We rent filling equipment to small producers of plant oils, who hire a machine for a few weeks and use it hard. We need a benchtop three-axis filling robot, supplied as a set with its own liquid vessel and dose control.

1. 100 sets a year, middle-priced. A machine that comes back broken costs us more than a slightly dearer one.
2. It fills glass cartridges 10.5 mm across and 47 mm tall, with a 5.5 mm mouth, 100 to a load. It must also take vials up to 100 mm tall on the bare table.
3. Travel 300 x 300 x 100 mm. Tool load 5 kg, table load 10 kg. Speed 500 mm/s level and 300 mm/s vertical. It returns to a taught point within 0.1 mm.
4. Oils up to 500 mPa s, fed at no more than 4 bar. One hundred 1 ml doses in five minutes, each within 3%. The vessel holds at least 4 litres.
5. Whatever touches the liquid stands alcohol, and comes apart with hand tools for cleaning and new seals between hires.
6. Customers have 110 or 230 V mains with an IEC C13 cord, and air at 5.9 bar. Power 350 W at most.
7. The set works on a bench 1200 x 750 mm. The robot alone, unloaded, packs into our cases, 550 wide, 600 deep and 660 mm high inside. The set weighs no more than 50 kg.
8. A stop button cuts motor power. On a stop or power failure, a 5 kg tool at rest sinks no more than 2 mm. Running into an end at full speed does no damage.
9. Spilt oil stays out of drives and electrics. Drives can be adjusted without dismantling the axes.
10. The maker is a small machine builder. Costly tooling can't be recovered at this volume, and two fitters assemble with hand tools.

## Design

**A hundred mouths inside 300 mm**

The cartridges set the scale. Ten rows of ten at 28.5 by 27.5 mm need 256.5 by 247.5 mm of tip movement, which fits the travel. The tray becomes 300 x 292 x 35 mm of acetal, with pockets 10.8 mm across and 24 mm deep.

I fix the bridge, slide the table under it and let the head cross. A bridge that travels over a fixed table would move columns, beam, head and tool: about 17 kg by estimate, much the same as the loaded table, but carried high above its rails, so every start would rock the tip. A single-post arm is easier to load but puts the tool's whole moment into one column. My layout costs bench depth: the tray sweeps 300 + 292 = 592 mm, which a 750 mm bench allows.

For the two level axes I compare a ball screw with a toothed belt. A 20-tooth pulley of 3 mm pitch moves 60 mm a turn, so 500 mm/s is only 500 rpm, and 0.1 mm is still 0.6 degrees of shaft. The belt is cheaper and needs no grease, but its rubber must be kept from the oil. A 1.5 N m stepper holds 2π x 1.5 / 0.06 = 157 N. I count on six tenths of that when moving, 94 N, which gives a 17 kg table 5.5 m/s² before friction. A 27.5 mm hop in 0.2 s needs 2.8 m/s².

The table runs on two 15 mm rails, 86 mm apart. Its blocks are 44 mm apart along each rail, so 100 N at the tray's edge, 146 mm out, puts 50 + 100 x 146 / 44 = 382 N on one pair. The head runs on two 12 mm rails, 57 mm apart in the beam. A 5 kg tool acts 170 mm ahead of their blocks: 8.3 N m, or 146 N a rail.

**Keeping a five-kilo tool up**

The vertical axis needs 300 mm/s. A screw of 5 mm lead would turn at 3600 rpm, too fast for a stepper with useful torque. A 20 mm lead needs 900 rpm, but runs back under load, so it needs a power-off brake. Slide, valve and tool are about 6.6 kg, and holding them takes 65 N x 0.02 / 2π = 0.21 N m against the brake's 0.6.

A motor in line with the screw would start above the lock nut at 566 mm. With a 25 mm coupling, 56 mm of motor and 28 mm of brake it reaches 675 mm before any cover, and the case is 660. So the motor stands behind the screw, over the beam, and drives it through a short 1:1 belt.

A brake on the motor would hold through that belt, and a broken belt would drop the tool. So the brake sits on the screw itself, above the pulley, on two 36 mm spacers. The head ends at 633 mm; with the brake under the motor it would end at 595.

The slide hangs well below its rail. I make its lower part a channel round the screw, since a plain 8 mm plate would let the tip nod. The tool plate has three rows of threads, 15 and 25 mm apart, so that the tool bar can be raised for vials.

**Oil that changes with every hire**

A metering piston would hold its dose better as oil warms, but it adds sliding seals in the liquid, to be cleaned after each customer. I choose a pressure tank, a timed air pulse and a needle valve, with one moving piece in the liquid. Body and needle are 316 stainless, the seat acetal, the seals FKM and PTFE.

The valve's spring shuts the needle with 49 N. Air at 5.9 bar on the 16 mm piston gives 114 N against 53 N of spring at full lift. At 4 bar, the tip's 0.84 mm bore, 6.5 mm long, passes about 1.5 ml/s of 500 mPa s oil by Poiseuille's law. Tube and seat bring that to roughly 1 ml/s.

**What a hundred a year allows**

The base is sand-cast A356 with 5 mm walls: one pattern gives deck, rail trough and column pads, and the trough and joint faces are then milled. A welded frame would need as much milling after it had warped. Iron would add about 8 kg in the skin alone, nearly all the mass I have left. Columns and beam are 6063 extrusions; a year's beams are only 44 m, but the section brings channel, rail lands and cable shelf without milling them from solid. Carriages and most head pieces are milled 6061, most covers and the bottom panel laser-cut sheet, most valve pieces turned. Rails, ball screw, motors, brake, tank and pneumatics are bought.

**Oil on the deck, fitters at the bench**

The table carriage passes under a raised cover whose skirts drip outside a 2.5 mm coaming round the trough. At the motor's end, whatever still gets in meets a dam round the motor shaft and drains from a sump through the rear wall. The slot for the idler's stud opens into the base, so it has a dam too, and a gutter 10 mm wide takes oil from the idler's well along the trough to the sump. Both dams stand 1.5 mm above the floor and the drain's lip 0.25 mm, which leaves 1.25 mm. In the sump's floor the home sensor's 2 mm lead passes a grommet of 1.6 mm bore, which seals on it; through a loose one oil could follow the lead down.

Leads for the crossing axis climb inside the left column. Those for the head go on through a drag chain of 24 mm radius. The board's supply plug differs from all others, and the stop button's has its own number of ways, so neither fits a wrong socket.

Assembly starts with rails, drive and cover in the base, then the nose. The beam is built on the bench and goes between the columns; head and tool follow. The wired bottom panel closes the base, then table and tray go on; dose controller and tank are built up beside the robot. The two long belts are tensioned through a hatch underneath and a hole in the right column; the short one in the head needs its cover off. Changing a long belt is harder: table or head must come off. Closed axes cost that; the buyer has yet to be asked. Changing the short one takes the brake off the screw, so the slide must be propped first.

**Against the brief**

1. Volume suits the processes; price has yet to be costed, and belt, guide and cable life under hard use worked out.
2. Cartridges: met, with all 100 in reach, though the rear row lies only 1.25 mm inside the travel. Vials: met; with the bar in its middle row the raised tip clears 122 mm.
3. Travel: met, ending 2 to 3 mm before the buffers. Loads at full speed and the 0.1 mm are to be tested. The axes have no encoders, so a lost step goes unseen until the next homing, and the beam is an open channel that twists more than a box; how much has to be worked out.
4. Rate: about 1.6 s a cartridge by estimate, to be tested. The 3% is to be tested and is my main doubt, because timed doses drift with temperature: oil thins by 3% or more a degree. The timer needs a temperature correction, not yet in the model. Vessel: met, rated 5 litres. Feed: its regulator reaches 4.1 bar, so needs a stop at 4.
5. Cleaning: met for body, needle, packing and O-rings. The seat is pressed into its nut and the Luer adapter sealed into it, so those three are changed as one: a miss until both joints come apart by hand. The clamp's shank and dowel return the tip to its place. Steel, acetal, PTFE, PP and FKM stand alcohol; the product tube's plastic is still to be chosen.
6. Supply: met. The 24 V loads come to 10.6 A, or 254 W; at 85% efficiency that is 300 W from the mains.
7. Bench: met, about 935 mm wide and 601 mm deep in motion, from the tray's front to the tank's back. Case: met at 485 x 518 x 633 mm. Mass: 41 kg estimated, to be weighed.
8. The stop button drops the motor relay: met. Sink is to be tested; if the brake closes in 15 ms, free fall is 1.1 mm and braking adds 0.6, so it may take 16 ms at most. The brake holds the screw itself, and the board closes it whenever the machine waits for its next tray, so a belt that breaks then drops nothing. One that breaks while the brake is open would still drop the tool, so a sensor on the screw must be added to close it. End stops are to be tested: the table brings about 2.1 J to two rubber buffers, the head 1.3 J to one, which is the tighter case. The motor adds up to 0.8 J over 5 mm, so buffer forces must be worked out, the slide's too.
9. Spills: to be tested; oil standing deeper than 2.5 mm crosses the coaming, and any that the belt picks up can drip inside the dams. The X motor's screws pierce the sump floor and need sealant, its shaft and the idler's slot a shield each, and the nose's thumbwheels a cover. Adjustment: met.
10. Tooling: patterns and extrusion dies but no moulds, their cost per set still to be reckoned. Assembly: met. Dowels and clinch nuts need a bench press, so the shops that make those pieces deliver them with both pressed in.

One hazard lies in the stroke. At the bottom of its travel the head's foot is 50 mm above the table, while cartridges in the tray reach 58 mm. That end of the stroke is for the bare table only. At every start the board sets a lower limit, with the foot 97 mm above the table. That keeps the tip's hub, which hangs below the foot, 1.5 mm above the cartridges, whatever the program asks, until the operator confirms that the tray is off. The tip's cannula still stands 4 mm inside a mouth at that limit, so lifting it before each hop stays with the program: a level move there would bend it or break glass. With the tray on, the board must also bar level moves with the foot under 103 mm, where the tip clears the glass by 2.

These limits and the brake's closing between trays are the board's own work, and no machine goes out on hire without them.

design.py (build123d, millimetres) builds the pieces and their assembly, and ends with product, the parts list, where each made piece names the folder of its shop programs. Its other words: bodies: what moves as one, the first standing still; joins: how the copies of a body hold; joints: a tree, each at 0 in the pose drawn; stops: copies that meet at the end of a range; couples: gears, screws, belts and cables; springs: their two ends; cables: drawn only; order: each copy with the way it comes from, and how far; show: about six seconds of the product at work; carries: the load of its use; yearly: how many are made in a year; spec: the ratings, loads, sizes and flows of such a product; drives: what moves each axis; tools: tool points with their payload; unit: two parts of one bought reducer or screw. Part 1 of 5:

FILE: design.py
"""Benchtop three-axis filling robot, 300 x 300 x 100, with needle valve, dose controller and pressure tank."""

import math
from collections import namedtuple
from functools import cache

from build123d import *


# ---------------------------------------------------------------- sizes

TABLE_Y, HEAD_X, SLIDE_Z = -224, -25, 445
TRAVEL, Z_TRAVEL = 300, 100

# Base and nose
RIM_Z, DECK_Z = 18, 121
BASE_HALF, BASE_FRONT, BASE_REAR = 214, -334, 102
BASE_H = DECK_Z - RIM_Z
SIDE_LEAN, DRAFT, SHOULDER_R = 2.5, 1.5, 16
BASE_WALL, CAST_STOCK, CAST_FILLET = 5, 2, 2.5
PAD_H, PAD_RELIEF = 90, (0.5, 3)
RIB_Y, RIB_DEPTH = (-160, 0), 30
FOOT_X, FOOT_Y, FOOT_D = 199, (-300, 70), 28
PANEL_BOSS_X, PANEL_BOSS_Y = 202, (-200, -60)
REAR_NOTCH_HALF, REAR_NOTCH_H = 150, 72
FIXTURE_HOLES, WELL_U = [(u, v) for u in (-128, -70, 70, 128) for v in (-24, 24)], (140, 208.5)
DAM_R, DAM_NECK, DRAIN_D, DRAIN_VW = 22, 15, 5.5, (-25, 9)
IDLER_DAM, GUTTER_W = (14, 19), 10  # the dam's width inside and outside
FRONT_WINDOW, FRONT_LAND, LAMP_WAY_Z = (14, 188, 19, 78), (183, 62), 59
NOSE_HALF, NOSE_DEPTH, NOSE_H, NOSE_FACE_H, NOSE_SLOPE, NOSE_R = 212, 43, 99, 40, 60, 10
NOSE_WALL, NOSE_BOSS_D, SNAP_WALL = 4, 11, 2
RECESS_X, RECESS_Z, RECESS_W, RECESS_H, RECESS_DEPTH = 110, 22.5, 154, 21, 7
SOCKET_X, DSUB9_PITCH, DSUB25_PITCH = (76, 142), 25, 47  # D-sub screw spacing, IEC 60807-3
CONTROL_ROW = 39
LAMP_X, PURGE_X, SELECTOR_X, MODE_X, START_X, STOP_X = 0, 25, 54, 85, 117, 165
LAMP_D, BUTTON_D, STOP_D = 6, 16, 22  # 16 and 22 mm pilot devices, IEC 60947-5-1
SELECTOR_CUT, MODE_CUT = (20, 22), (13, 19)

# Columns and beam
SPAN_HALF, COLUMN_W, COLUMN_D, COLUMN_TOP = 217.5, 25, 100, 465
COLUMN_WALL, COLUMN_FACE_WALL = 3, 6
T_SLOT_Y, T_SLOT_GAP = (25, 75), 4.5
BEAM_Z, BEAM_HALF, BEAM_FRONT, BEAM_BACK, BEAM_FLANGE = 402, 58, 2, 56, 9.5
SHELF_BACK, SHELF_T = 76, 4
STRIP_HALF, STRIP_T, STRIP_GROOVE = 41.5, 3, 23.5
DUCT_Y, DUCT_Z, DUCT_D = 50, 63, 22

# Belt axes: u along the travel toward the motor, v across, w out from the motor's face
X_MID_Y, X_MOTOR_Z, X_RAIL_V, Y_RAIL_V = -118, 97, 43, 28.5
W_FLOOR, W_CAST_FLOOR, W_SEAT, W_SHOULDER, W_BLOCK, W_TOP = 6, 7.5, 13, 15, 29, 37
Guide = namedtuple("Guide", "rail_w rail_h pitch height block_l block_w block_u holes")
MGN15, MGN12 = Guide(15, 10, 40, 16, 42, 32, 22, (20, 25)), Guide(12, 8, 25, 13, 35, 27, 25, (15, 20))  # miniature profile rails, C blocks
RAIL_L, Z_RAIL_L, RAIL_COUNTERBORE = 406, 200, 4.5
W_Y_SEAT = W_BLOCK - MGN12.height
CARRIAGE_HALF, END_U, PULLEY_U = 43, 204, 180
TROUGH_HALF, WELL_HALF, TROUGH_R, SENSOR_WAY = 60, 35, 5.5, (202, 31)
COAMING_U, COAMING_HALF, COAMING_H, W_COAMING = 213.5, 63, 4, 26.5
MOTOR_SIDE, MOTOR_BOLTS, MOTOR_SPIGOT, MOTOR_FLANGE = 57, 47.14, 38.1, 5  # NEMA 23 face
MOTOR_L, MOTOR_SHAFT, Z_MOTOR_L, Z_MOTOR_SHAFT = 76, 8, 56, 6.35
SHAFT_L = {MOTOR_L: 26, Z_MOTOR_L: 21}
TEETH, BELT_PITCH, PULLEY_D, PULLEY_FLANGE_D = 20, 3, 18.34, 24  # HTD 3M
BELT_W, Z_BELT_W, BELT_T, W_HUB, W_BELT = 15, 9, 1.2, 2.5, 10.5
BELT_IN, BELT_OUT = PULLEY_D / 2, PULLEY_D / 2 + BELT_T
ANCHOR_L, ANCHOR_BACK, ANCHOR_FOOT, ANCHOR_LEDGE, ANCHOR_TOP = 18, -6.5, 10, 26, 33
BELT_NIP, BELT_TOOTH, BELT_PLATE_T, BELT_KEY_U, BELT_KEY_D = 0.15, 1.7, 3, 25, 7
W_IDLER, IDLER_H, W_BEARING = 9, 18, 13
SLIDER_U, SLIDER_W, SLIDER_T = (-22, 14), 24, 10
IDLER_OUT, IDLER_IN = 2, 7  # the idler moves out to tension the belt, and in to let it over the flanges
SENSOR_V, W_SENSOR, SENSOR_H, SENSOR_FLOOR = 22, 41.5, 15, 3
W_BUFFER, BUFFER_D, BUFFER_L = 33, 15, 8
SECOND_BUFFER_V = -18  # the loaded table meets two buffers at each end
FLAG_T, FLAG_U, FLAG_FOOT, FLAG_H = 1, (18, 41), 14, 8
X_COVER_HALF, X_COVER_T, X_COVER_U, W_X_COVER, W_SKIRT = 68, 2, 215, 50, 38  # the skirts drip on the deck, outside the coaming
CHEEK_IN, CHEEK_OUT = 70, 80
ARM_IN, ARM_OUT, LIP_HALF, LIP_U, W_LIP, W_ARM = 42.5, 47.5, 58, 41.5, 55, 63
Y_END_HALF, W_STRIP = 37, 51
HOOD_U, HOOD_V, HOOD_H, HOOD_FLANGE, HOOD_T = (128, 216.5), 42, 80, 11.5, 1.2

# Table and tray
TABLE_Z, TABLE_W, TABLE_D, TABLE_T = 151, 320, 232, 10
TRAY_W, TRAY_D, TRAY_T, TRAY_R = 300, 292, 35, 12
POCKETS, POCKET_PITCH, POCKET_D, POCKET_DEPTH = 10, (28.5, 27.5), 10.8, 24
GUIDE_L, GUIDE_W, GUIDE_T, GUIDE_Y = 156, 10, 5, 16
HANDLE_PITCH, HANDLE_Y, HANDLE_Z = 106, 4, 18
PIN_Y, PIN_HOLE, PIN_MOUTH, PIN_CONE, PIN_DEPTH, PIN_SLOT = 55, 6.2, 12.2, 60, 13.5, 2.8  # off the middle, so that a tray turned round won't seat

# Head: x from its middle, y and z as in the product
HEAD_HALF, HEAD_FRONT, HEAD_SIDE_BACK, HEAD_BACK = 43, -87, -1, 76
HEAD_BOTTOM, BOX_BOTTOM, HEAD_TOP = 340, 497, 633
COVER_T, CROWN_ANGLE, CORNER_R, CROWN_FLAT = 1.2, 15, 10, 2
PLATE_T, COVER_INSIDE, COVER_PLAY = 8, HEAD_HALF - COVER_T, 0.4
BACK_HALF, BACK_LEAD_IN = COVER_INSIDE - COVER_PLAY, 1
BACK_Y, BACK_BOTTOM, BACK_TOP = BEAM_BACK - W_ARM, HEAD_BOTTOM, 571
Z_MID, Z_SEAT_Y = 440, BACK_Y - PLATE_T
SLIDE_HALF, SLIDE_BACK = 29, Z_SEAT_Y - (W_BLOCK - W_SEAT)
SLIDE_FRONT, SLIDE_TOP = SLIDE_BACK - PLATE_T, SLIDE_Z + CARRIAGE_HALF + 1
FLANGE_T, FLANGE_DEPTH = 10, 26  # the slide is a channel up to the nut housing
SCREW_Y, SCREW_D, SCREW_LEAD, SCREW_BOTTOM, Z_MOTOR_Y = -58, 12, 20, 360, 23
HOUSING_Z, HOUSING_H, HOUSING_HALF, HOUSING_FRONT = 428, 30, 27, -74
NUT_D, NUT_FLANGE_D, NUT_FLANGE_T, NUT_CIRCLE = 24, 40, 10, 32  # SFU12 ball nut
THRUST_Z, THRUST_H, THRUST_FRONT, THRUST_D, THRUST_W, RETAINER_T, RETAINER_NIP = 544, 22, -76, 22, 7, 3, 0.3
MOTOR_PLATE_T, Z_TAKE_UP = 6, (-1.25, 2.25)
BRAKE_Z, BRAKE_D, BRAKE_L, BRAKE_FLANGE, BRAKE_SCREW_X, BRAKE_HUB_Z = 602, 44, 28, 3, 27, 593
BRAKE_PLUG = (-12, 26, 11)  # from the middle of the brake's underside
Z_SENSOR_X, Z_BUFFER_X, Z_STOP_X, Z_STOP_Z, Z_STOP_H = -28, 23, 25.5, 355, 20
BRACKET_T, BRACKET_Z = 1.5, 495
CHAIN_Y, CHAIN_W, CHAIN_H, CHAIN_LINK, CHAIN_R = 65, 18, 12, 16.5, 24
CHAIN_START, CHAIN_LINKS, CHAIN_END_X, CHAIN_BEND_X = -212, 8, -16, 47

# Tool
FOOT_Z, FOOT_T, TOOL_PLATE_Y, TOOL_PLATE_HALF, TOOL_PLATE_H = 266, 12, -92, 37, 73
BAR_Z, BAR_L, BAR_H, BAR_T, BAR_PITCH = 281, 124, 28, 10, 25
BAR_Y = TOOL_PLATE_Y - PLATE_T
HOLDER_HALF, HOLDER_H, HOLDER_Y = 18, 40, (-121, -100.3)
BAR_REBATE, BAR_PLAY, BAR_GROOVE = (2.5, 3), 0.1, (92, 4.4, 2)  # deep and high; long, wide and deep
BAR_GROOVE_Y, HOLDER_SCREW_X = BAR_Y - (BAR_T + BAR_REBATE[0]) / 2, -10
CLAMP_X, CLAMP_FRONT, CLAMP_H, SHANK_X, SHANK_D, SHANK_L, SLIT = (-20, 14), -157, 20, -4, 8, 10, 1.5
SHANK_FLAT, CLAMP_PIN_X = 0.8, 8.5

# Valve: heights from the body's lower shoulder
VALVE_Y, VALVE_Z, VALVE_D, NEEDLE_D, NEEDLE_LIFT = -143, 255, 20, 3, 2
SPOUT_L, SPOUT_PILOT, BODY_H, CYLINDER_H, CAP_H = 9, 2, 68, 73, 9
INLET_Z, INLET_FLAT, AIR_PORT_Z, WINDOW_Z, WINDOW_W, WINDOW_H = 7, 9, 10, 46, 11, 16
PACKING_Z, PACKING_H, PACKING_CONE, SEAL_Z, SEAL_BORE = 20, 7, 0.45, 17.5, 5.5
SEAT_Z, SEAT_D, SEAT_H, SEAT_FLANGE_T = -12, 9.5, 4, 1.8
PISTON_Z, PISTON_H, STEM_H, BORE_D = 83, 10, 36, 16
SEAT_NUT_Z, SEAT_NUT_H, SEAT_NUT_AF = -15, 13, 15
LUER_ROOT, LUER_L, LUER_PROUD, LUER_GRIP, LOCK_D, LOCK_PITCH, LOCK_L = -2, 7.5, 2.1, 6, 8, 2.5, 3.9  # Luer lock, ISO 80369-7
PIN_KEY_D, PIN_KEY_DEPTH = 2.5, 2.5  # holes for a tommy bar or a pin spanner
CAP_Z, CAP_SPIGOT, THUMB_D, THUMB_H, THUMB_Z = BODY_H + CYLINDER_H, 7, 19, 4, 170
TIP_Z = -32

# Electrics on the bottom panel
PANEL_T, PANEL_HALF, PANEL_FRONT, PANEL_REAR, REAR_HALF, REAR_H = 1.5, 211, -332, 94, 160, 77
SUPPLY_XY, CONTACTOR_XY, FUSES_XY, BOARD_XY = (-127, -130), (15, -55), (15, -91), (5, -195)
EARTH_XY, FRAME_EARTH_XZ, LOCK_WASHER_T, LUG_T, LUG_L = (-185, 25), (-100, 50), 0.5, 0.8, 14
HATCH_XY, HATCH_WAY, HATCH_SIZE, HATCH_PITCH = (15, -306), (152, 42), (184, 52), 170
DRIVER_X, DRIVER_Y = 145, (-5, -130, -255)
BOARD_W, BOARD_L, BOARD_T, BOARD_LIFT = 110, 170, 1.6, 8
BOARD_HOLES = [(x, y) for x in (-50, 50) for y in (-80, 0, 80)]
INLET_XZ, IO_XZ, TRIGGER_XZ, FAN_XZ = (-120, 55), (-62, 70), (-62, 42), (110, 56)
INLET_CUT, FAN_SIDE, FAN_T, FAN_BOLTS = (48, 28), 60, 15, 50
# Board headers: place on the board, turn, ways
HEADERS = {"power": (-36, 79, 0, 2), "coil": (-22, 79, 0, 2), "dose": (-49, -18, 90, 3), "brake": (-8, 79, 0, 2),
           "X home": (7, 79, 0, 3), "Y home": (22, 79, 0, 3), "Z home": (37, 79, 0, 3), "serial": (37, -79, 0, 3),
           "X drive": (49, 45, 90, 4), "Y drive": (49, 20, 90, 4), "Z drive": (49, -20, 90, 4), "pendant": (21, -79, 0, 4), "stop": (49, -55, 90, 5),
           "I/O": (-49, 25, 90, 10), "panel": (-17, -79, 0, 16)}
# The supply has the only JST VH and the stop button the only five-way XH, so that neither lead swaps with another
XH_HEADERS = {name: header for name, header in HEADERS.items() if name != "power"}
XH_WAYS = sorted({header[3] for header in XH_HEADERS.values()})
HEADER_H, VH_H, VH_PITCH, VH_HOLE_D = 10, 16.5, 3.96, 1.7

# Dose controller: x from its middle, y from its front, z from the bench
CASE_XY, CASE_W, CASE_D, CASE_H, CASE_R, CASE_T, CASE_FRONT_T = (-279.5, -18), 65, 152, 262, 10, 1.2, 2
OUTLET_XZ, VACUUM_XZ, GAUGE_Z, KNOB_Z, TIMER_Z = (-13, 226), (14, 226), 182, 134, 57
GAUGE_D, KNOB_HOLE_D, TIMER_CUT = 40, 22, (48, 86)
CASE_FEET = [(y, z) for y in (31, 115) for z in (35, 229)]
SOLENOID_Y, SOLENOID_PITCH = 77, 38
CASE_AIR_Z, CASE_TRIGGER_Z, EJECTOR_Z = 200, 50, 232

# Tank: from the middle of its foot
TANK_XY, TANK_R, TANK_WALL, SKIRT_H, TANK_SHOULDER, DISH_Z = (493, 66), 114, 1.5, 73, 135, 30
NECK_HALF, NECK_Z = (65, 57), 183  # oval, so that the lid goes in through it
NECK_LIP, NECK_LIP_T, LID_SEAL_T, LID_SEAL_FREE = 5, 3, 2, 2.4
PORT_R, PORT_Z, STEM_ANGLE, PLUG_ANGLE, RELIEF_ANGLE, OUTLET_ANGLE, YOKE_ANGLE = 90, 180, 188, 236, 282, 315, -39
PIPE_D, PIPE_PITCH, PIPE_L, PIPE_BORE = 13.7, 1.41, 9, 7  # 1/4 NPT
COCK_H, NIPPLE_H, TEE_H, FILTER_H, REGULATOR_H, GAUGE_REACH = 42, 24, 41, 40, 52, 22

# Threads and screw heads
PITCH = {3: 0.5, 4: 0.7, 5: 0.8, 6: 1.0}
CLEARANCE = {3: 3.4, 4: 4.5, 5: 5.5, 6: 6.6}
COUNTERBORE = {3: 6.2, 4: 7.8, 5: 9.5, 6: 11}
RUN_OUT = {3: 1, 4: 1.5, 5: 1.6, 6: 2}
HEAD = {"ISO4762": {3: (5.5, 3, 2.5), 4: (7, 4, 3), 5: (8.5, 5, 4), 6: (10, 6, 5)},
        "ISO7380": {3: (5.7, 1.65, 2), 4: (7.6, 2.2, 2.5)},
        "ISO10642": {3: (6.72, 1.86, 2), 5: (11.2, 3.1, 3)}}
CLINCH = {3: (6.3, 1.5, 4.2), 4: (7.9, 2, 5.4)}
FIT, LEAD_IN, DRILL_POINT, HSS_POINT = 0.02, 0.3, 140, 118

# ---------------------------------------------------------------- features

ORIGIN = Location()
CUT = Mode.SUBTRACT
WAY = {"+X": (1, 0, 0), "-X": (-1, 0, 0), "+Y": (0, 1, 0), "-Y": (0, -1, 0), "+Z": (0, 0, 1), "-Z": (0, 0, -1)}


def tan(degrees):
    return math.tan(math.radians(degrees))


def polar(radius, degrees):
    return radius * math.cos(math.radians(degrees)), radius * math.sin(math.radians(degrees))


def both(*values):
    return [sign * v for v in values for sign in (-1, 1)]


def grid(first, second):
    return [(a, b) for a in first for b in second]


def facing(way, point):
    """A place whose Z looks that way."""
    return Location(Plane(point, x_dir=(0, 1, 0) if way[1] == "X" else (1, 0, 0), z_dir=WAY[way]))


def on(way, level, points):
    """Places on the face that looks that way; points give the two other coordinates, in the order x, y, z."""
    k = "XYZ".index(way[1])
    return [facing(way, (*p[:k], level, *p[k:])) for p in points]


def block(x0, x1, y0, y1, z0, z1, mode=Mode.ADD):
    with Locations(((x0 + x1) / 2, (y0 + y1) / 2, (z0 + z1) / 2)):
        Box(abs(x1 - x0), abs(y1 - y0), abs(z1 - z0), mode=mode)


def rod(d, z0, z1, at=(ORIGIN,), mode=Mode.ADD):
    with Locations(*[place * Pos(0, 0, (z0 + z1) / 2) for place in at]):
        Cylinder(d / 2, abs(z1 - z0), mode=mode)


def prism(outline, z0, z1, at=(ORIGIN,), mode=Mode.ADD, taper=0):
    """An outline, extruded from z0 to z1 at each place."""
    faces = [place * Pos(0, 0, z0) * face for place in at for face in outline.faces()]
    extrude(faces, amount=z1 - z0, taper=taper, mode=mode)


def oblong(x0, x1, y0, y1, r=0):
    with BuildSketch() as s, Locations(((x0 + x1) / 2, (y0 + y1) / 2)):
        RectangleRounded(abs(x1 - x0), abs(y1 - y0), r) if r else Rectangle(abs(x1 - x0), abs(y1 - y0))
    return s.sketch


def centred(w, h, r=0):
    return oblong(-w / 2, w / 2, -h / 2, h / 2, r)


def slot(length, width, turn=0):
    with BuildSketch() as s:
        SlotOverall(length, width, rotation=turn)
    return s.sketch


def hexagon(across_flats):
    with BuildSketch() as s:
        RegularPolygon(across_flats / 2, 6, major_radius=False)
    return s.sketch


def polygon(points, r=0):
    area = sum(a[0] * b[1] - a[1] * b[0] for a, b in zip(points, points[1:] + points[:1]))
    with BuildSketch() as s:
        Polygon(*(points if area > 0 else points[::-1]), align=None)
        if r:
            fillet(s.vertices(), r)
    return s.sketch


def folded(points, t, r):
    """The section of a sheet, t thick, along its middle line, with bends of inside radius r."""
    with BuildSketch() as s:
        with BuildLine():
            FilletPolyline(*points, radius=r + t / 2)
        trace(line_width=t)
    return Sketch([f if f.normal_at().Z > 0 else -f for f in s.faces()])


def turned(profile, at=(ORIGIN,), mode=Mode.ADD):
    """A closed profile of (diameter, z) points, revolved about Z at each place."""
    solid = Solid.revolve(Face(Wire.make_polygon([(d / 2, 0, z) for d, z in profile])), 360, Axis.Z)
    with Locations(*at):
        add(solid, mode=mode)


def pointed(d, z, angle=DRILL_POINT):
    """The end of a drilled hole whose full diameter stops at z."""
    return [(d, z), (0, z - d / 2 / tan(angle / 2))]


def tapped(at, d, depth, through=False):
    core = d - PITCH[d]
    end = [(0, -depth)] if through else [(core, -depth), *pointed(core, -depth - RUN_OUT[d])]
    turned([(0, 0), (d, 0), (d, -depth), *end], at, CUT)


def reamed(at, d, depth, through=False, pilot=None):
    pilot = pilot or round(d) - 0.2
    end = [(d, -depth), (0, -depth)] if through else [(d, -depth), (pilot, -depth)] * (pilot < d) + pointed(pilot, -depth - 1)
    turned([(0, 0), (d + 2 * LEAD_IN, 0), (d, -LEAD_IN), *end], at, CUT)


def bored(at, d, depth):
    """A through bore with a lead-in for a spigot or barrel."""
    turned([(0, 0), (d + 1, 0), (d, -0.5), (d, -depth), (0, -depth)], at, CUT)


def within(frame, places):
    return [frame * place for place in places]


class Screws:
    """A set of like screws. Each seat lies under a head, Z out of the work; grip is what the screw passes before its thread bites."""

    def __init__(self, standard, d, length, grip, seats):
        self.standard, self.d, self.length, self.grip, self.seats = standard, d, length, grip, seats
        self.bought = f"{standard} M{d}x{length}"

    def __len__(self):
        return len(self.seats)

    def places(self, piece=ORIGIN, down=0):
        return [piece.inverse() * seat * Pos(0, 0, -down) for seat in self.seats]

    def clear(self, piece=ORIGIN, sunk=0, reach=None):
        """Clearance holes in the piece that stands at that place, counterbored if the heads are sunk."""
        d, head, deep = CLEARANCE[self.d], HEAD[self.standard][self.d][0], reach or self.grip
        if self.standard == "ISO10642":
            mouth = [(0, 0), (head, 0), (d, (d - head) / 2)]
        else:
            mouth = [(0, sunk), (COUNTERBORE[self.d], sunk), (COUNTERBORE[self.d], 0), (d, 0)] if sunk else [(0, 0), (d, 0)]
        turned([*mouth, (d, -deep), (0, -deep)], self.places(piece), CUT)

    def tap(self, piece=ORIGIN, through=0):
        tapped(self.places(piece, self.grip), self.d, through or self.length - self.grip + RUN_OUT[self.d], bool(through))

    def copies(self, *frames):
        return [frame * seat * make_screw(self.standard, self.d, self.length) for frame in frames or (ORIGIN,) for seat in self.seats]


class Dowels:
    """Dowel pins across a joint. Each seat lies on the joint, Z away from the piece that the pin is pressed into."""

    def __init__(self, d, length, pressed, seats):
        self.d, self.length, self.pressed, self.reach, self.seats = d, length, pressed, length - pressed + 1, seats
        self.bought = f"ISO2338 {d}x{length}"

    def __len__(self):
        return len(self.seats)

    def press(self, piece=ORIGIN, through=0, to_the_point=False):
        d = self.d - FIT
        reamed(within(piece.inverse(), self.seats), d, through or self.pressed, bool(through), d if to_the_point else None)

    def slip(self, piece=ORIGIN, through=0, slotted=False):
        """Slotted is for pins that a jig has placed: the second runs in a slot, which takes up their pitch."""
        places, depth = [piece.inverse() * seat * Rot(180, 0, 0) for seat in self.seats], through or self.reach
        reamed(places[:1] if slotted else places, self.d + FIT, depth, bool(through))
        if slotted:
            outline, at = self.second_slot(piece)
            prism(outline, -depth, 0, [at], CUT)

    def second_slot(self, piece):
        first, second = within(piece.inverse(), self.seats)
        return slot(self.d + 1.5, self.d + FIT), Location(Plane(second.position, x_dir=second.position - first.position, z_dir=-second.z_axis.direction))

    def copies(self, *frames):
        return [frame * seat * Pos(0, 0, -self.pressed) * make_dowel(self.d, self.length) for frame in frames or (ORIGIN,) for seat in self.seats]


# ---------------------------------------------------------------- places

BASE_AT = Pos(0, 0, RIM_Z)
NOSE_AT = Pos(0, BASE_FRONT, RIM_Z)
SLOPE = Pos(0, -NOSE_DEPTH, NOSE_FACE_H) * Rot(NOSE_SLOPE, 0, 0)
CONTROL = {x: SLOPE * Pos(x, CONTROL_ROW) for x in (LAMP_X, PURGE_X, SELECTOR_X, MODE_X, START_X, STOP_X)}
SOCKETS = on("-Y", RECESS_DEPTH - NOSE_DEPTH, [(x, RECESS_Z) for x in SOCKET_X])
PANEL_AT = Pos(0, 0, RIM_Z - PANEL_T)
BOARD_AT = PANEL_AT * Pos(*BOARD_XY, BOARD_LIFT)
HATCH_AT = PANEL_AT * Pos(*HATCH_XY, -PANEL_T)
INLET_AT, IO_AT, TRIGGER_AT = on("+Y", PANEL_REAR, [INLET_XZ, IO_XZ, TRIGGER_XZ])
SOCKET_POSTS = [socket * Pos(x, 0) for socket in SOCKETS for x in both(DSUB9_PITCH / 2)]
IO_POSTS = [IO_AT * Pos(x, 0) for x in both(DSUB25_PITCH / 2)]
FAN_AT = facing("-Y", (FAN_XZ[0], PANEL_REAR - PANEL_T, FAN_XZ[1]))
COLUMN_AT = {side: Pos(side * SPAN_HALF, 0, RIM_Z) for side in (-1, 1)}
X_AXIS = Location(Plane((0, X_MID_Y, X_MOTOR_Z), x_dir=(0, 1, 0), z_dir=(0, 0, 1)))
Y_AXIS = Location(Plane((0, BEAM_BACK, BEAM_Z), x_dir=(-1, 0, 0), z_dir=(0, -1, 0)))
X_CAR, Y_CAR = X_AXIS * Pos(TABLE_Y - X_MID_Y, 0), Y_AXIS * Pos(-HEAD_X, 0)
AXES, CARS = (X_AXIS, Y_AXIS), (X_CAR, Y_CAR)
ENDS = (ORIGIN, Rot(0, 0, 180))
CARRIAGE_AT = Pos(0, 0, W_BLOCK)
ANCHOR_AT = Pos(0, 0, ANCHOR_FOOT)
BELT_PLATE_AT = facing("+Y", (0, BELT_OUT - BELT_NIP, ANCHOR_FOOT))
FLAG_AT = Pos(0, SENSOR_V, W_TOP)
SENSOR_AT = facing("-X", (END_U, SENSOR_V, W_SENSOR))
BUFFER_AT = facing("-X", (END_U, 0, W_BUFFER))
SECOND_BUFFER_AT = Pos(0, SECOND_BUFFER_V) * BUFFER_AT
X_END_AT, Y_END_AT = Pos(END_U, 0, W_COAMING), Pos(END_U, 0, W_Y_SEAT)
IDLER_AT = Pos(-PULLEY_U, 0)
DRAIN_AT = X_AXIS * facing("-X", (WELL_U[1], *DRAIN_VW))
TABLE_AT = Pos(0, TABLE_Y, TABLE_Z)
TRAY_AT = TABLE_AT * Pos(0, 0, TABLE_T)
GUIDE_AT = [TRAY_AT * Pos(x, GUIDE_Y) for x in both((TRAY_W - GUIDE_W) / 2)]
HANDLE_AT = [TRAY_AT * facing(way, (x, HANDLE_Y, HANDLE_Z)) for way, x in (("-X", -TRAY_W / 2), ("+X", TRAY_W / 2))]
POCKET_XY = grid(*[[(k - (POCKETS - 1) / 2) * pitch for k in range(POCKETS)] for pitch in POCKET_PITCH])
CHAIN_AT = Pos(CHAIN_START, CHAIN_Y, BEAM_Z + BEAM_HALF)

HEAD_AT = Pos(HEAD_X, 0, 0)
Z_AXIS = HEAD_AT * Location(Plane((0, Z_SEAT_Y + W_SEAT, Z_MID), x_dir=(0, 0, 1), z_dir=(0, -1, 0)))
Z_CAR = Z_AXIS * Pos(SLIDE_Z - Z_MID, 0)
BACK_AT = HEAD_AT * Pos(0, BACK_Y, BACK_BOTTOM)
SLIDE_AT = HEAD_AT * Pos(0, SLIDE_BACK, FOOT_Z + FOOT_T)
HOUSING_AT = HEAD_AT * Pos(0, SCREW_Y, HOUSING_Z)
THRUST_AT = HEAD_AT * Pos(0, SCREW_Y, THRUST_Z)
Z_MOTOR_AT = HEAD_AT * Pos(0, Z_MOTOR_Y, BACK_TOP)
Z_PULLEY_AT = (Z_MOTOR_AT * Pos(0, 0, W_HUB), HEAD_AT * Pos(0, SCREW_Y, BACK_TOP + W_HUB) * Rot(0, 0, -90))
BRAKE_AT = HEAD_AT * Pos(0, SCREW_Y, BRAKE_Z)
BRAKE_HUB_AT = HEAD_AT * Pos(0, SCREW_Y, BRAKE_HUB_Z) * Rot(0, 0, -90)
Z_STOP_AT = HEAD_AT * Pos(Z_STOP_X, Z_SEAT_Y, Z_STOP_Z)
Z_SENSOR_AT = Z_AXIS * facing("-X", (THRUST_Z - Z_MID, -Z_SENSOR_X, W_SENSOR))
Z_FLAG = Z_CAR * Pos(0, -Z_SENSOR_X - SENSOR_V)
Z_BUFFER_AT = (Z_AXIS * facing("-X", (THRUST_Z - Z_MID, -Z_BUFFER_X, W_BUFFER)), Z_STOP_AT * Pos(0, -8, Z_STOP_H))
BRACKET_AT = HEAD_AT * Pos(0, BACK_Y, BRACKET_Z)
CHAIN_END_AT = HEAD_AT * Pos(CHAIN_END_X, CHAIN_Y, BRACKET_Z + BRACKET_T)
COVER_AT = HEAD_AT * Pos(0, 0, HEAD_BOTTOM)
LID_AT = HEAD_AT * Pos(0, 0, HEAD_TOP - COVER_T)
FOOT_AT = HEAD_AT * Pos(0, SLIDE_BACK, FOOT_Z)
TOOL_PLATE_AT = HEAD_AT * Pos(0, TOOL_PLATE_Y, FOOT_Z)
BAR_AT = HEAD_AT * Pos(0, BAR_Y, BAR_Z)
BAR_GROOVE_AT = Pos(HOLDER_SCREW_X, BAR_GROOVE_Y - BAR_Y, BAR_H / 2)
HOLDER_AT = HEAD_AT * Pos(0, BAR_Y - BAR_T, BAR_Z)
CLAMP_AT = HEAD_AT * Pos(0, VALVE_Y, BAR_Z)
VALVE_AT = HEAD_AT * Pos(0, VALVE_Y, VALVE_Z)
INLET_PORT = facing("+X", (INLET_FLAT, 0, INLET_Z))
AIR_PORT = facing("-Y", (0, -INLET_FLAT, AIR_PORT_Z))
ELBOW_AT = VALVE_AT * Pos(0, 0, BODY_H) * AIR_PORT * Rot(0, 0, 135)

CASE_AT = Pos(*CASE_XY, 0)
OUTLET_AT, VACUUM_AT, GAUGE_AT, KNOB_AT, TIMER_AT = on("-Y", 0, [OUTLET_XZ, VACUUM_XZ, (0, GAUGE_Z), (0, KNOB_Z), (0, TIMER_Z)])
CASE_AIR_AT, CASE_TRIGGER_AT, EJECTOR_AT = on("+Y", CASE_D, grid([0], (CASE_AIR_Z, CASE_TRIGGER_Z, EJECTOR_Z)))
CASE_FOOT_AT = on("-X", -CASE_W / 2, CASE_FEET)
SOLENOID_AT = facing("-X", (CASE_W / 2 - CASE_T, SOLENOID_Y, KNOB_Z)) * Rot(0, 0, 180)
TANK_AT = Pos(*TANK_XY, 0)
PORT = {angle: Pos(*polar(PORT_R, angle), PORT_Z) for angle in (STEM_ANGLE, PLUG_ANGLE, RELIEF_ANGLE, OUTLET_ANGLE)}
STEM_AT = TANK_AT * PORT[STEM_ANGLE]
TEE_Z = COCK_H + NIPPLE_H
FILTER_Z = TEE_Z + TEE_H + NIPPLE_H
REGULATOR_Z = FILTER_Z + 2 * FILTER_H + NIPPLE_H
TANK_GAUGE_AT = STEM_AT * facing("-Y", (0, -GAUGE_REACH, TEE_Z + TEE_H / 2))

# ---------------------------------------------------------------- fastenings

CAP, BUTTON, SUNK = "ISO4762", "ISO7380", "ISO10642"


def rail_holes(guide, length):
    holes = round(length / guide.pitch)
    return [(k - (holes - 1) / 2) * guide.pitch for k in range(holes)]


def block_holes(guide):
    return grid(*[both(pitch / 2) for pitch in guide.holes])


def rail_screws(guide, length, lines):
    grip = guide.rail_h - RAIL_COUNTERBORE
    return Screws(CAP, 3, guide.rail_h + 2, grip, on("+Z", W_BLOCK - guide.height + grip, grid(rail_holes(guide, length), lines)))


def block_places(guide, lines):
    return on("+Z", W_BLOCK - guide.height, grid(both(guide.block_u), lines))


def block_screws(guide, lines):
    return Screws(CAP, 3, 8, 4.8, [place * Pos(*xy, guide.height + 4.8) for place in block_places(guide, lines) for xy in block_holes(guide)])


# In an axis's or its carriage's own frame
X_LINES, Y_LINES = both(X_RAIL_V), both(Y_RAIL_V)
X_RAIL_SCREWS, X_BLOCK_SCREWS = rail_screws(MGN15, RAIL_L, X_LINES), block_screws(MGN15, X_LINES)
Y_RAIL_SCREWS, Y_BLOCK_SCREWS = rail_screws(MGN12, RAIL_L, Y_LINES), block_screws(MGN12, Y_LINES)
Z_RAIL_SCREWS, Z_BLOCK_SCREWS = rail_screws(MGN15, Z_RAIL_L, [0]), block_screws(MGN15, [0])
MOTOR_SCREWS = Screws(CAP, 4, 10, MOTOR_FLANGE, on("-Z", -MOTOR_FLANGE, grid(both(MOTOR_BOLTS / 2), both(MOTOR_BOLTS / 2))))
BELT_SCREWS = Screws(CAP, 3, 10, BELT_PLATE_T, on("+Y", BELT_OUT - BELT_NIP + BELT_PLATE_T, grid(both(4.4), [29])))
ANCHOR_SCREWS = Screws(CAP, 3, 10, W_TOP - ANCHOR_TOP, on("+Z", W_TOP, grid(both(5.5), [-3])))
FLAG_SCREWS = Screws(BUTTON, 3, 6, FLAG_T, on("+Z", W_TOP + FLAG_T, grid((22.5, 36.5), [SENSOR_V - 10])))
SENSOR_SCREWS = Screws(BUTTON, 3, 6, 2, on("+Z", 2, grid(both(9.8), [0])))
IDLER_SCREWS = Screws(CAP, 3, 6, 0.6, on("+Z", W_BEARING + 10.5, [(0, 0)]))
X_TENSION_SCREWS = Screws(CAP, 4, 50, 42, on("+X", SLIDER_U[1] - PULLEY_U, grid(both(7.5), [-SLIDER_T / 2])))  # through the slide into the front wall
Y_TENSION_SCREWS = Screws(CAP, 4, 30, 21.5, on("-X", -SPAN_HALF - COLUMN_FACE_WALL, [(0, -5)]))
X_END_SCREWS = Screws(CAP, 3, 16, 10, on("+Z", W_COAMING + 10, grid([END_U + 5], both(55))))
X_COVER_SCREWS = Screws(BUTTON, 3, 8, X_COVER_T, on("+Z", W_X_COVER, grid([(END_U + X_COVER_U) / 2], both(43))))
Y_END_SCREWS = Screws(CAP, 4, 25, W_Y_SEAT, on("-Z", 0, grid([211], both(33))))
STRIP_SCREWS = Screws(BUTTON, 3, 8, STRIP_T, on("+Z", W_STRIP + STRIP_T, grid([212], both(STRIP_GROOVE))))
HOOD_SCREWS = Screws(BUTTON, 3, 6, HOOD_T, on("-Z", -HOOD_T, grid((140, 195), both(HOOD_V + 8.5))))
TABLE_SCREWS = Screws(SUNK, 5, 20, TABLE_T, on("+Z", TABLE_Z + TABLE_T - X_MOTOR_Z, grid(both(32), both((CHEEK_IN + CHEEK_OUT) / 2))))
TABLE_DOWELS = Dowels(5, 16, 9, on("+Z", TABLE_Z - X_MOTOR_Z, grid([0], both((CHEEK_IN + CHEEK_OUT) / 2))))
BACK_SCREWS = Screws(CAP, 5, 10, 2.8, on("+Z", W_ARM + 2.8, grid(both(33), both(52))))
BACK_DOWELS = Dowels(5, 14, 8, on("+Z", W_ARM, [(-20, -52), (20, 52)]))

# In the product's frame
FOOT_SCREWS = Screws(CAP, 6, 20, 9, on("-Z", RIM_Z - 9, grid(both(FOOT_X), FOOT_Y)))
PANEL_SCREWS = Screws(BUTTON, 4, 10, PANEL_T, on("-Z", RIM_Z - PANEL_T, grid(both(PANEL_BOSS_X), PANEL_BOSS_Y)))
NOSE_SCREWS = Screws(CAP, 4, 14, BASE_WALL, on("+Y", BASE_FRONT + BASE_WALL, [(-178, 30), (178, 30), (-178, 72), (-40, 72)]))
NOSE_DOWELS = Dowels(5, 12, BASE_WALL, on("-Y", BASE_FRONT, [(-130, 30), (5, 30)]))
COLUMN_SCREWS = {side: Screws(CAP, 6, 16, COLUMN_FACE_WALL, on(way, side * (SPAN_HALF + COLUMN_FACE_WALL), grid((12, 88), (33, 93)))) for side, way in ((-1, "-X"), (1, "+X"))}
COLUMN_DOWELS = {side: Dowels(6, 14, 8, on(way, side * SPAN_HALF, grid([DUCT_Y], (33, 93)))) for side, way in ((-1, "-X"), (1, "+X"))}
BEAM_HOLE_Z = [BEAM_Z + v for v in both(53)]
BEAM_SCREWS = {side: Screws(CAP, 5, 16, COLUMN_FACE_WALL, on(way, side * (SPAN_HALF + COLUMN_FACE_WALL), grid((12, 45), BEAM_HOLE_Z))) for side, way in ((-1, "-X"), (1, "+X"))}
BEAM_DOWELS = {side: Dowels(4, 14, 8, on(way, side * SPAN_HALF, grid([35.5], BEAM_HOLE_Z))) for side, way in ((-1, "-X"), (1, "+X"))}
CHAIN_SCREWS = Screws(BUTTON, 3, 6, 1.5, within(CHAIN_AT, on("+Z", 1.5, grid((5, 12), [0]))))
FAN_SCREWS = Screws(BUTTON, 3, 22, PANEL_T + FAN_T, within(FAN_AT, on("-Z", -PANEL_T, grid(both(FAN_BOLTS / 2), both(FAN_BOLTS / 2)))))
SUPPLY_HOLES = grid(both(25), both(75))
SUPPLY_SCREWS = Screws(BUTTON, 4, 6, PANEL_T, within(Pos(*SUPPLY_XY), on("-Z", RIM_Z - PANEL_T, SUPPLY_HOLES)))
DRIVER_HOLES, UNIT_HOLES = grid([0], both(56)), grid(both(30), [0])
UNIT_SCREWS = Screws(CAP, 4, 8, 3, on("+Z", RIM_Z + 3, [(DRIVER_X + a, y + b) for y in DRIVER_Y for a, b in DRIVER_HOLES] + [(x + a, y + b) for x, y in (CONTACTOR_XY, FUSES_XY) for a, b in UNIT_HOLES]))
HATCH_SCREWS = Screws(BUTTON, 4, 8, PANEL_T, within(HATCH_AT, on("-Z", 0, grid(both(HATCH_PITCH / 2), [0]))))
EARTH_SCREWS = Screws(BUTTON, 4, 16, PANEL_T, on("-Z", RIM_Z - PANEL_T, [EARTH_XY]))
FRAME_EARTH_SCREWS = Screws(BUTTON, 4, 8, LOCK_WASHER_T + LUG_T, on("+Y", BASE_FRONT + BASE_WALL + LOCK_WASHER_T + LUG_T, [FRAME_EARTH_XZ]))
BOARD_SCREWS = Screws(BUTTON, 3, 6, BOARD_T, within(BOARD_AT, on("+Z", BOARD_T, BOARD_HOLES)))
GUIDE_SCREWS = Screws(SUNK, 3, 12, GUIDE_T, [guide * Pos(0, y, GUIDE_T) for guide in GUIDE_AT for y in both(60)])
TRAY_DOWELS = Dowels(6, 22, TABLE_T, within(TRAY_AT, on("+Z", 0, grid(both(4 * POCKET_PITCH[0]), [PIN_Y]))))
HANDLE_SCREWS = Screws(BUTTON, 4, 16, 4, [handle * Pos(x, 0, 4) for handle in HANDLE_AT for x in both(HANDLE_PITCH / 2)])


def head_on(way, level, points):
    return within(HEAD_AT, on(way, level, points))


THRUST_SCREWS = Screws(CAP, 5, 12, 2.8, head_on("+Y", Z_SEAT_Y + 2.8, grid(both(26), [THRUST_Z + 10])))
THRUST_DOWELS = Dowels(5, 14, PLATE_T, head_on("-Y", Z_SEAT_Y, grid(both(12), [THRUST_Z + 10])))
RETAINER_SCREWS = Screws(CAP, 3, 10, RETAINER_T, within(THRUST_AT, on("-Z", -RETAINER_T, grid(both(10.5), both(12.5)))))
BRAKE_SPACER_L = BRAKE_Z - THRUST_Z - THRUST_H
BRAKE_SCREWS = Screws(CAP, 4, 50, BRAKE_FLANGE + BRAKE_SPACER_L, within(BRAKE_AT, on("+Z", BRAKE_FLANGE, grid(both(BRAKE_SCREW_X), [0]))))
MOTOR_PLATE_SCREWS = Screws(CAP, 4, 12, MOTOR_PLATE_T, head_on("+Z", BACK_TOP + MOTOR_PLATE_T, grid(both(18, 35), [BACK_Y - PLATE_T / 2])))
HOUSING_SCREWS = Screws(CAP, 4, 30, 24, head_on("-Y", SLIDE_FRONT - 24, grid(both(21.5), (HOUSING_Z + 6, HOUSING_Z + 24))))
NUT_HOLES = [polar(NUT_CIRCLE / 2, a) for a in (-30, 30, 150, 210)]
NUT_SCREWS = Screws(CAP, 4, 16, NUT_FLANGE_T, within(HOUSING_AT, on("+Z", HOUSING_H + NUT_FLANGE_T, NUT_HOLES)))
Z_STOP_SCREWS = Screws(CAP, 3, 16, 10, within(Z_STOP_AT, on("-Y", -10, grid(both(3.8), [4.5]))))
Z_STOP_PIN = Dowels(6, 20, PLATE_T, head_on("+Y", SLIDE_BACK, [(Z_STOP_X - 2, SLIDE_Z - 2)]))
BRACKET_SCREWS = Screws(BUTTON, 4, 8, BRACKET_T, head_on("+Y", BACK_Y + BRACKET_T, grid(both(25), [480])))
CHAIN_END_SCREWS = Screws(BUTTON, 3, 10, 3, within(CHAIN_END_AT, on("+Z", 3, grid((-20, -12), [0]))))
COVER_SCREWS = {side: Screws(BUTTON, 3, 6, COVER_T, head_on(way, side * HEAD_HALF, grid([BACK_Y - PLATE_T / 2], (365, 546)))) for side, way in ((-1, "-X"), (1, "+X"))}
SLIDE_FOOT_HOLES = grid(both(18), [SLIDE_BACK - PLATE_T / 2]) + grid(both(SLIDE_HALF - FLANGE_T / 2), [SLIDE_FRONT - FLANGE_DEPTH + 5])
SLIDE_FOOT_SCREWS = Screws(CAP, 4, 16, 7.5, head_on("-Z", FOOT_Z + FOOT_T - 7.5, SLIDE_FOOT_HOLES))
SLIDE_FOOT_DOWELS = Dowels(4, 14, 8, head_on("-Z", FOOT_Z + FOOT_T, grid(both(SLIDE_HALF - FLANGE_T / 2), [SLIDE_FRONT - 8])))
TOOL_PLATE_SCREWS = Screws(CAP, 4, 12, 3.7, head_on("-Y", TOOL_PLATE_Y - 3.7, grid(both(20), [FOOT_Z + FOOT_T / 2])))
TOOL_PLATE_DOWELS = Dowels(4, 14, 8, head_on("-Y", TOOL_PLATE_Y, grid(both(9), [FOOT_Z + FOOT_T / 2])))
BAR_SCREWS = Screws(CAP, 4, 12, 5.5, head_on("-Y", BAR_Y - 5.5, grid(both(BAR_PITCH), [BAR_Z])))
HOLDER_SCREWS = Screws(CAP, 4, 22, 14, head_on("+Z", BAR_Z + BAR_H / 2 - BAR_GROOVE[2] + 22, [(HOLDER_SCREW_X, BAR_GROOVE_Y)]))
SHANK_SCREWS = Screws(CAP, 4, 25, 9 - SHANK_FLAT, head_on("-Z", BAR_Z - SHANK_D / 2 + SHANK_FLAT - 25, [(SHANK_X, HOLDER_Y[0] + 5.5)]))
CLAMP_DOWELS = Dowels(4, 14, 7, head_on("+Y", HOLDER_Y[0], [(CLAMP_PIN_X, BAR_Z)]))
CLAMP_SCREWS = Screws(CAP, 4, 22, 14 + SLIT / 2, head_on("-Y", CLAMP_FRONT, [(-14.5, BAR_Z)]))

# In the dose controller's frame
CASE_SCREWS = Screws(BUTTON, 3, 6, CASE_T, on("+Z", CASE_H, [(0, CASE_D - 10)]) + on("+X", CASE_W / 2, grid([CASE_D - 10], (40, 150))))
SOLENOID_SCREWS = Screws(BUTTON, 3, 6, CASE_T, on("+X", CASE_W / 2, grid([SOLENOID_Y + y for y in both(SOLENOID_PITCH / 2)], [KNOB_Z])))

# ---------------------------------------------------------------- base and nose


def drafted_box(half, front, rear, z0, z1):
    """The base's tapering form between two heights; half, front and rear hold at the rim."""
    for z in (z0, z1):
        yield Pos(0, 0, z) * oblong(z * tan(SIDE_LEAN) - half, half - z * tan(SIDE_LEAN), front + z * tan(1), rear - z * tan(DRAFT)).face()


def ridges(core, edges):
    """Those of a core's edges that would leave a sharp inside corner in the casting."""
    rims = [(face, face.edges()) for face in core.faces()]

    def is_ridge(edge):
        spot = edge.position_at(0.5)
        normals = [face.normal_at(spot) for face, rim in rims if any(edge.is_same(own) for own in rim)]
        first, second = normals[0], normals[-1]
        return first.dot(second) < 0.98 and not core.is_inside(spot + (first - second).normalized() * 0.3)
    return edges.filter_by(is_ridge)


@cache
def base_outside():
    """The base as it leaves the sand, seen from outside, with stock on rim, front, pads and trough."""
    with BuildPart() as p:
        loft(list(drafted_box(BASE_HALF, BASE_FRONT - 3.5, BASE_REAR, -CAST_STOCK, BASE_H)))
        fillet(p.edges().group_by(Axis.Z)[-1].filter_by(Axis.Y), SHOULDER_R)
        fillet(p.faces().sort_by(Axis.Y)[-1].edges().filter_by(lambda e: e.center().Z > 0), 3)
        prism(oblong(-SPAN_HALF - 3.5, SPAN_HALF + 3.5, -1, COLUMN_D), -CAST_STOCK, PAD_H, taper=1.2)
        trough = [BASE_AT.inverse() * X_AXIS]
        deck = DECK_Z - X_MOTOR_Z
        prism(centred(2 * COAMING_U, 2 * COAMING_HALF, 3), deck, deck + COAMING_H, trough, taper=3)  # unbroken, against spills on the deck
        prism(centred(2 * END_U - 3.6, 2 * TROUGH_HALF - 3.6, 6), deck + COAMING_H, W_SHOULDER + 1.5, trough, CUT, taper=3)
        prism(oblong(3 - END_U, END_U - 3, 3 - TROUGH_HALF, X_RAIL_V + 5, 6), W_SHOULDER + 1.5, W_SEAT + 1.5, trough, CUT, taper=3)
        prism(centred(2 * END_U - 7, 2 * WELL_HALF - 4, 6), W_SEAT + 1.5, W_CAST_FLOOR, trough, CUT, taper=3)
        fillet(p.edges(Select.LAST).group_by(Axis.Z)[0], CAST_FILLET)
    return p.part


@cache
def base_room():
    """The hollow under the deck, between belly, ribs, pads and bosses, with the rear notch and the controls' window."""
    roof, low = BASE_H - BASE_WALL, -CAST_STOCK
    with BuildPart() as p:
        loft(list(drafted_box(BASE_HALF - BASE_WALL, BASE_FRONT + BASE_WALL + 1.5, BASE_REAR - BASE_WALL, low, roof)))
        fillet(p.edges().group_by(Axis.Z)[-1].filter_by(Axis.Y), SHOULDER_R - BASE_WALL)
        prism(oblong(-REAR_NOTCH_HALF, REAR_NOTCH_HALF, BASE_REAR - 20, BASE_REAR + 20), low, REAR_NOTCH_H, taper=2)
        prism(oblong(*FRONT_WINDOW, 6), -9, 9, [facing("-Y", (0, BASE_FRONT, 0))])
        belly = X_MOTOR_Z - RIM_Z
        for half, z in ((TROUGH_HALF + 6, belly + 7), (WELL_HALF + 5, belly + 1)):
            prism(oblong(-half, half, BASE_FRONT - 5, BASE_REAR + 25), roof + 1, z, mode=CUT, taper=3)
        for u0, u1, half in ((PULLEY_U - 29, PULLEY_U + 29, 29), (1 - END_U, SLIDER_U[1] + IDLER_IN + 1 - PULLEY_U, SLIDER_W / 2 + 1)):
            prism(oblong(u0, u1, -half, half, 3), 1, -1.5, [BASE_AT.inverse() * X_AXIS], CUT, taper=3)
        for y in RIB_Y:
            prism(oblong(-BASE_HALF, BASE_HALF, y - 3, y + 3), roof + 1, roof - RIB_DEPTH, mode=CUT, taper=DRAFT)
        for side in (-1, 1):
            prism(oblong(side * (BASE_HALF - 13), side * (BASE_HALF + 9), 0, BASE_REAR + 9), roof + 1, low, mode=CUT, taper=1.8)
            for x, ys, half in ((FOOT_X, FOOT_Y, 9), (PANEL_BOSS_X, PANEL_BOSS_Y, 7)):
                for y in ys:
                    prism(oblong(side * (x - half), side * (x + 30), y - half, y + half, half - 1), roof + 1, low, mode=CUT, taper=1)
        fillet(ridges(p.part, p.edges().filter_by(lambda e: e.length > 60 and e.center().Z > belly + 2)), CAST_FILLET)
    return p.part

def trough_seat():
    """The rail seats' level; a strip left standing along one side is the shoulder for the master rail."""
    shoulder, strip = X_RAIL_V + MGN15.rail_w / 2, END_U - 24
    return polygon([(-END_U, -TROUGH_HALF), (END_U, -TROUGH_HALF), (END_U, TROUGH_HALF), (strip + 6, TROUGH_HALF), (strip, shoulder),
                    (-strip, shoulder), (-strip - 6, TROUGH_HALF), (-END_U, TROUGH_HALF)], TROUGH_R)


def idler_well():
    """A dam is left standing round the stud's seat and slot."""
    with BuildSketch() as s:
        add(oblong(-WELL_U[1], -WELL_U[0], -WELL_HALF, WELL_HALF, TROUGH_R))
        with Locations(((IDLER_IN - IDLER_OUT) / 2 - PULLEY_U, 0)):
            SlotOverall(IDLER_DAM[1] + IDLER_IN + IDLER_OUT, IDLER_DAM[1], mode=CUT)
            SlotOverall(IDLER_DAM[0] + IDLER_IN + IDLER_OUT, IDLER_DAM[0])
    return s.sketch


def motor_well():
    """The trough's sump, which drains through the rear wall; a dam is left standing round the motor's bore."""
    with BuildSketch() as s:
        add(oblong(*WELL_U, -WELL_HALF, WELL_HALF))
        with Locations((PULLEY_U, 0)):
            Circle(DAM_R, mode=CUT)
        add(oblong(PULLEY_U, WELL_U[1], -DAM_NECK, DAM_NECK), mode=CUT)
        fillet(s.vertices(), TROUGH_R)
    return s.sketch


def idler_slot():
    return Pos((IDLER_IN - IDLER_OUT) / 2, 0) * slot(CLEARANCE[6] + IDLER_IN + IDLER_OUT, CLEARANCE[6])


def drive_seats():
    """The flats under the trough for the X motor and the idler slide."""
    return oblong(PULLEY_U - 34, PULLEY_U + 32, -34, 34, 8.5), oblong(-END_U - 3, 28 - PULLEY_U, -19, 19, 8.5)


def drive_holes(axis, floor=W_FLOOR):
    """The motor's spigot bore and the idler stud's slot, in the bed of a belt axis."""
    bored([axis * facing("-Z", (PULLEY_U, 0, 0))], MOTOR_SPIGOT + 0.1, floor)
    prism(idler_slot(), 0, W_FLOOR, [axis * IDLER_AT], CUT)


@cache
def make_base():
    axis = BASE_AT.inverse() * X_AXIS
    with BuildPart() as p:
        add(base_outside())
        add(base_room(), mode=CUT)
        # Rim, nose face and column pads
        block(-250, 250, -350, 130, -5, 0, CUT)
        block(-250, 250, -350, BASE_FRONT, 0, BASE_H, CUT)
        for side in (-1, 1):
            block(side * SPAN_HALF, side * 250, -10, 110, 0, BASE_H, CUT)
            block(side * (SPAN_HALF - PAD_RELIEF[0]), side * 250, -10, 110, 0, PAD_RELIEF[1], CUT)
        # Trough for the X rails and belt
        deck = DECK_Z - X_MOTOR_Z + COAMING_H
        prism(centred(2 * END_U, 2 * TROUGH_HALF, TROUGH_R), W_SHOULDER, deck, [axis], CUT)
        prism(centred(2 * COAMING_U + 4, 2 * CHEEK_OUT), W_COAMING, deck, [axis], CUT)  # room for the carriage
        prism(trough_seat(), W_SEAT, deck, [axis], CUT)
        gutter = centred(2 * WELL_U[0] + 10, GUTTER_W)  # drains the idler's well into the motor's
        for well in (idler_well(), motor_well(), gutter):
            prism(well, W_FLOOR, deck, [axis], CUT)
        rod(DRAIN_D, -12, 0, [BASE_AT.inverse() * DRAIN_AT], CUT)
        rod(CLEARANCE[6], -2, W_SEAT, [axis * Pos(*uv) for uv in FIXTURE_HOLES], CUT)
        for outline in drive_seats():
            prism(outline, -3, 0, [axis], CUT)
        drive_holes(axis, W_SEAT)
        MOTOR_SCREWS.tap((axis * Pos(PULLEY_U, 0)).inverse(), through=W_FLOOR)
        X_RAIL_SCREWS.tap(axis.inverse(), through=8)
        for end in ENDS:
            X_END_SCREWS.tap((axis * end).inverse())
        rod(4.5, -2, W_FLOOR, [axis * Pos(*SENSOR_WAY)], CUT)
        # Front wall: a bare land for the nose screws' heads and the earth lug, and a way for the lamp's leads
        prism(slot(2 * FRONT_LAND[0] + 16, 16), 0, FRONT_LAND[1], [Pos(0, BASE_FRONT + BASE_WALL + 8)], CUT)
        rod(11, -9, 0, on("-Y", BASE_FRONT, [(LAMP_X, LAMP_WAY_Z)]), CUT)
        NOSE_SCREWS.clear(BASE_AT)
        NOSE_DOWELS.press(BASE_AT, through=BASE_WALL)
        tapped(X_TENSION_SCREWS.places(axis.inverse(), X_TENSION_SCREWS.grip - 2), 4, 11, through=True)
        FRAME_EARTH_SCREWS.tap(BASE_AT, through=BASE_WALL)
        # Columns, feet and bottom panel
        for side in (-1, 1):
            COLUMN_SCREWS[side].tap(BASE_AT, through=17.5)
            COLUMN_DOWELS[side].press(BASE_AT, to_the_point=True)
        rod(DUCT_D, -18, 0, on("-X", -SPAN_HALF, [(DUCT_Y, DUCT_Z - RIM_Z)]), CUT)
        FOOT_SCREWS.tap(BASE_AT)
        PANEL_SCREWS.tap(BASE_AT)
    return p.part


def nose_form(inset):
    """The nose's drafted form, that far inside its skin, from the front back to the parting."""
    faces = [((0, -NOSE_DEPTH, 0), (0, -1, 0)), (SLOPE.position, SLOPE.z_axis.direction), ((0, 0, NOSE_H), (0, -tan(DRAFT), 1)), ((0, 0, 0), (0, -tan(DRAFT), -1))]
    faces += [((side * NOSE_HALF, 0, 0), (side, -tan(DRAFT), tan(SIDE_LEAN))) for side in (-1, 1)]
    with BuildPart() as p:
        block(-230, 230, -60, CAST_STOCK, -10, 120)
        for point, normal in faces:
            split(bisect_by=Plane(point, z_dir=normal).offset(-inset), keep=Keep.BOTTOM)
        fillet([e for e in p.edges() if e.center().Y < CAST_STOCK - 0.1 and e.center().Z > 10], NOSE_R - inset)
        fillet([e for e in p.edges() if e.center().Y < CAST_STOCK - 0.1 and e.center().Z < inset + 2], 5 if inset == 0 else 3)
    return p.part


RECESS_AT = facing("-Y", (RECESS_X, -NOSE_DEPTH, RECESS_Z))


@cache
def nose_outside():
    with BuildPart() as p:
        add(nose_form(0))
        prism(centred(RECESS_W, RECESS_H, 2), 0, -RECESS_DEPTH, [RECESS_AT], CUT, taper=5)
        fillet(p.edges(Select.LAST).group_by(Axis.Y)[-1], 1.5)
    return p.part


@cache
def nose_room():
    """The hollow behind the panel, less the recess's back and the screw and dowel bosses."""
    with BuildPart() as p:
        add(nose_form(NOSE_WALL))
        prism(oblong(-RECESS_W / 2 - 4.5, RECESS_W / 2 + 4.5, -RECESS_Z, RECESS_H / 2 + 4.5, 4), 0, -RECESS_DEPTH - NOSE_WALL, [RECESS_AT], CUT, taper=3)
        for seat in NOSE_SCREWS.places(NOSE_AT, BASE_WALL) + within(NOSE_AT.inverse(), NOSE_DOWELS.seats):
            x, _, z = seat.position
            outline = oblong(x - NOSE_BOSS_D / 2, x + NOSE_BOSS_D / 2, z - NOSE_BOSS_D / 2 - (z if z < NOSE_FACE_H else 0), z + NOSE_BOSS_D / 2 + 0.1, NOSE_BOSS_D / 2 - 0.1)
            prism(outline, -CAST_STOCK, NOSE_DEPTH, [facing("-Y", (0, 0, 0))], CUT, taper=-DRAFT)
        fillet(ridges(p.part, p.edges().filter_by(lambda e: e.center().Y < CAST_STOCK - 0.1)), 2)
    return p.part


def dsub_cut(ways):
    return centred({9: 19.5, 25: 41.5}[ways], 11, 2)


def snap_land():
    """Behind the two snap-in switches the panel is milled to the thickness that their barbs take."""
    return oblong(SELECTOR_X - 15, MODE_X + 12, CONTROL_ROW - 16, CONTROL_ROW + 16, 5.5)


@cache
def make_nose():
    with BuildPart() as p:
        add(nose_outside())
        add(nose_room(), mode=CUT)
        block(-230, 230, 0, 5, -10, 120, CUT)
        for x, d in ((LAMP_X, LAMP_D), (PURGE_X, BUTTON_D), (START_X, BUTTON_D), (STOP_X, STOP_D)):
            rod(d + 0.25, -NOSE_WALL, 0, [CONTROL[x]], CUT)
        for x, cut in ((SELECTOR_X, SELECTOR_CUT), (MODE_X, MODE_CUT)):
            prism(centred(*cut, 1.6), -NOSE_WALL, 0, [CONTROL[x]], CUT)
        prism(snap_land(), -NOSE_WALL - 1, -SNAP_WALL, [SLOPE], CUT)
        prism(dsub_cut(9), -NOSE_WALL, 0, SOCKETS, CUT)
        tapped(SOCKET_POSTS, 3, NOSE_WALL, through=True)
        NOSE_SCREWS.tap(NOSE_AT)
        NOSE_DOWELS.slip(NOSE_AT, slotted=True)
    return p.part
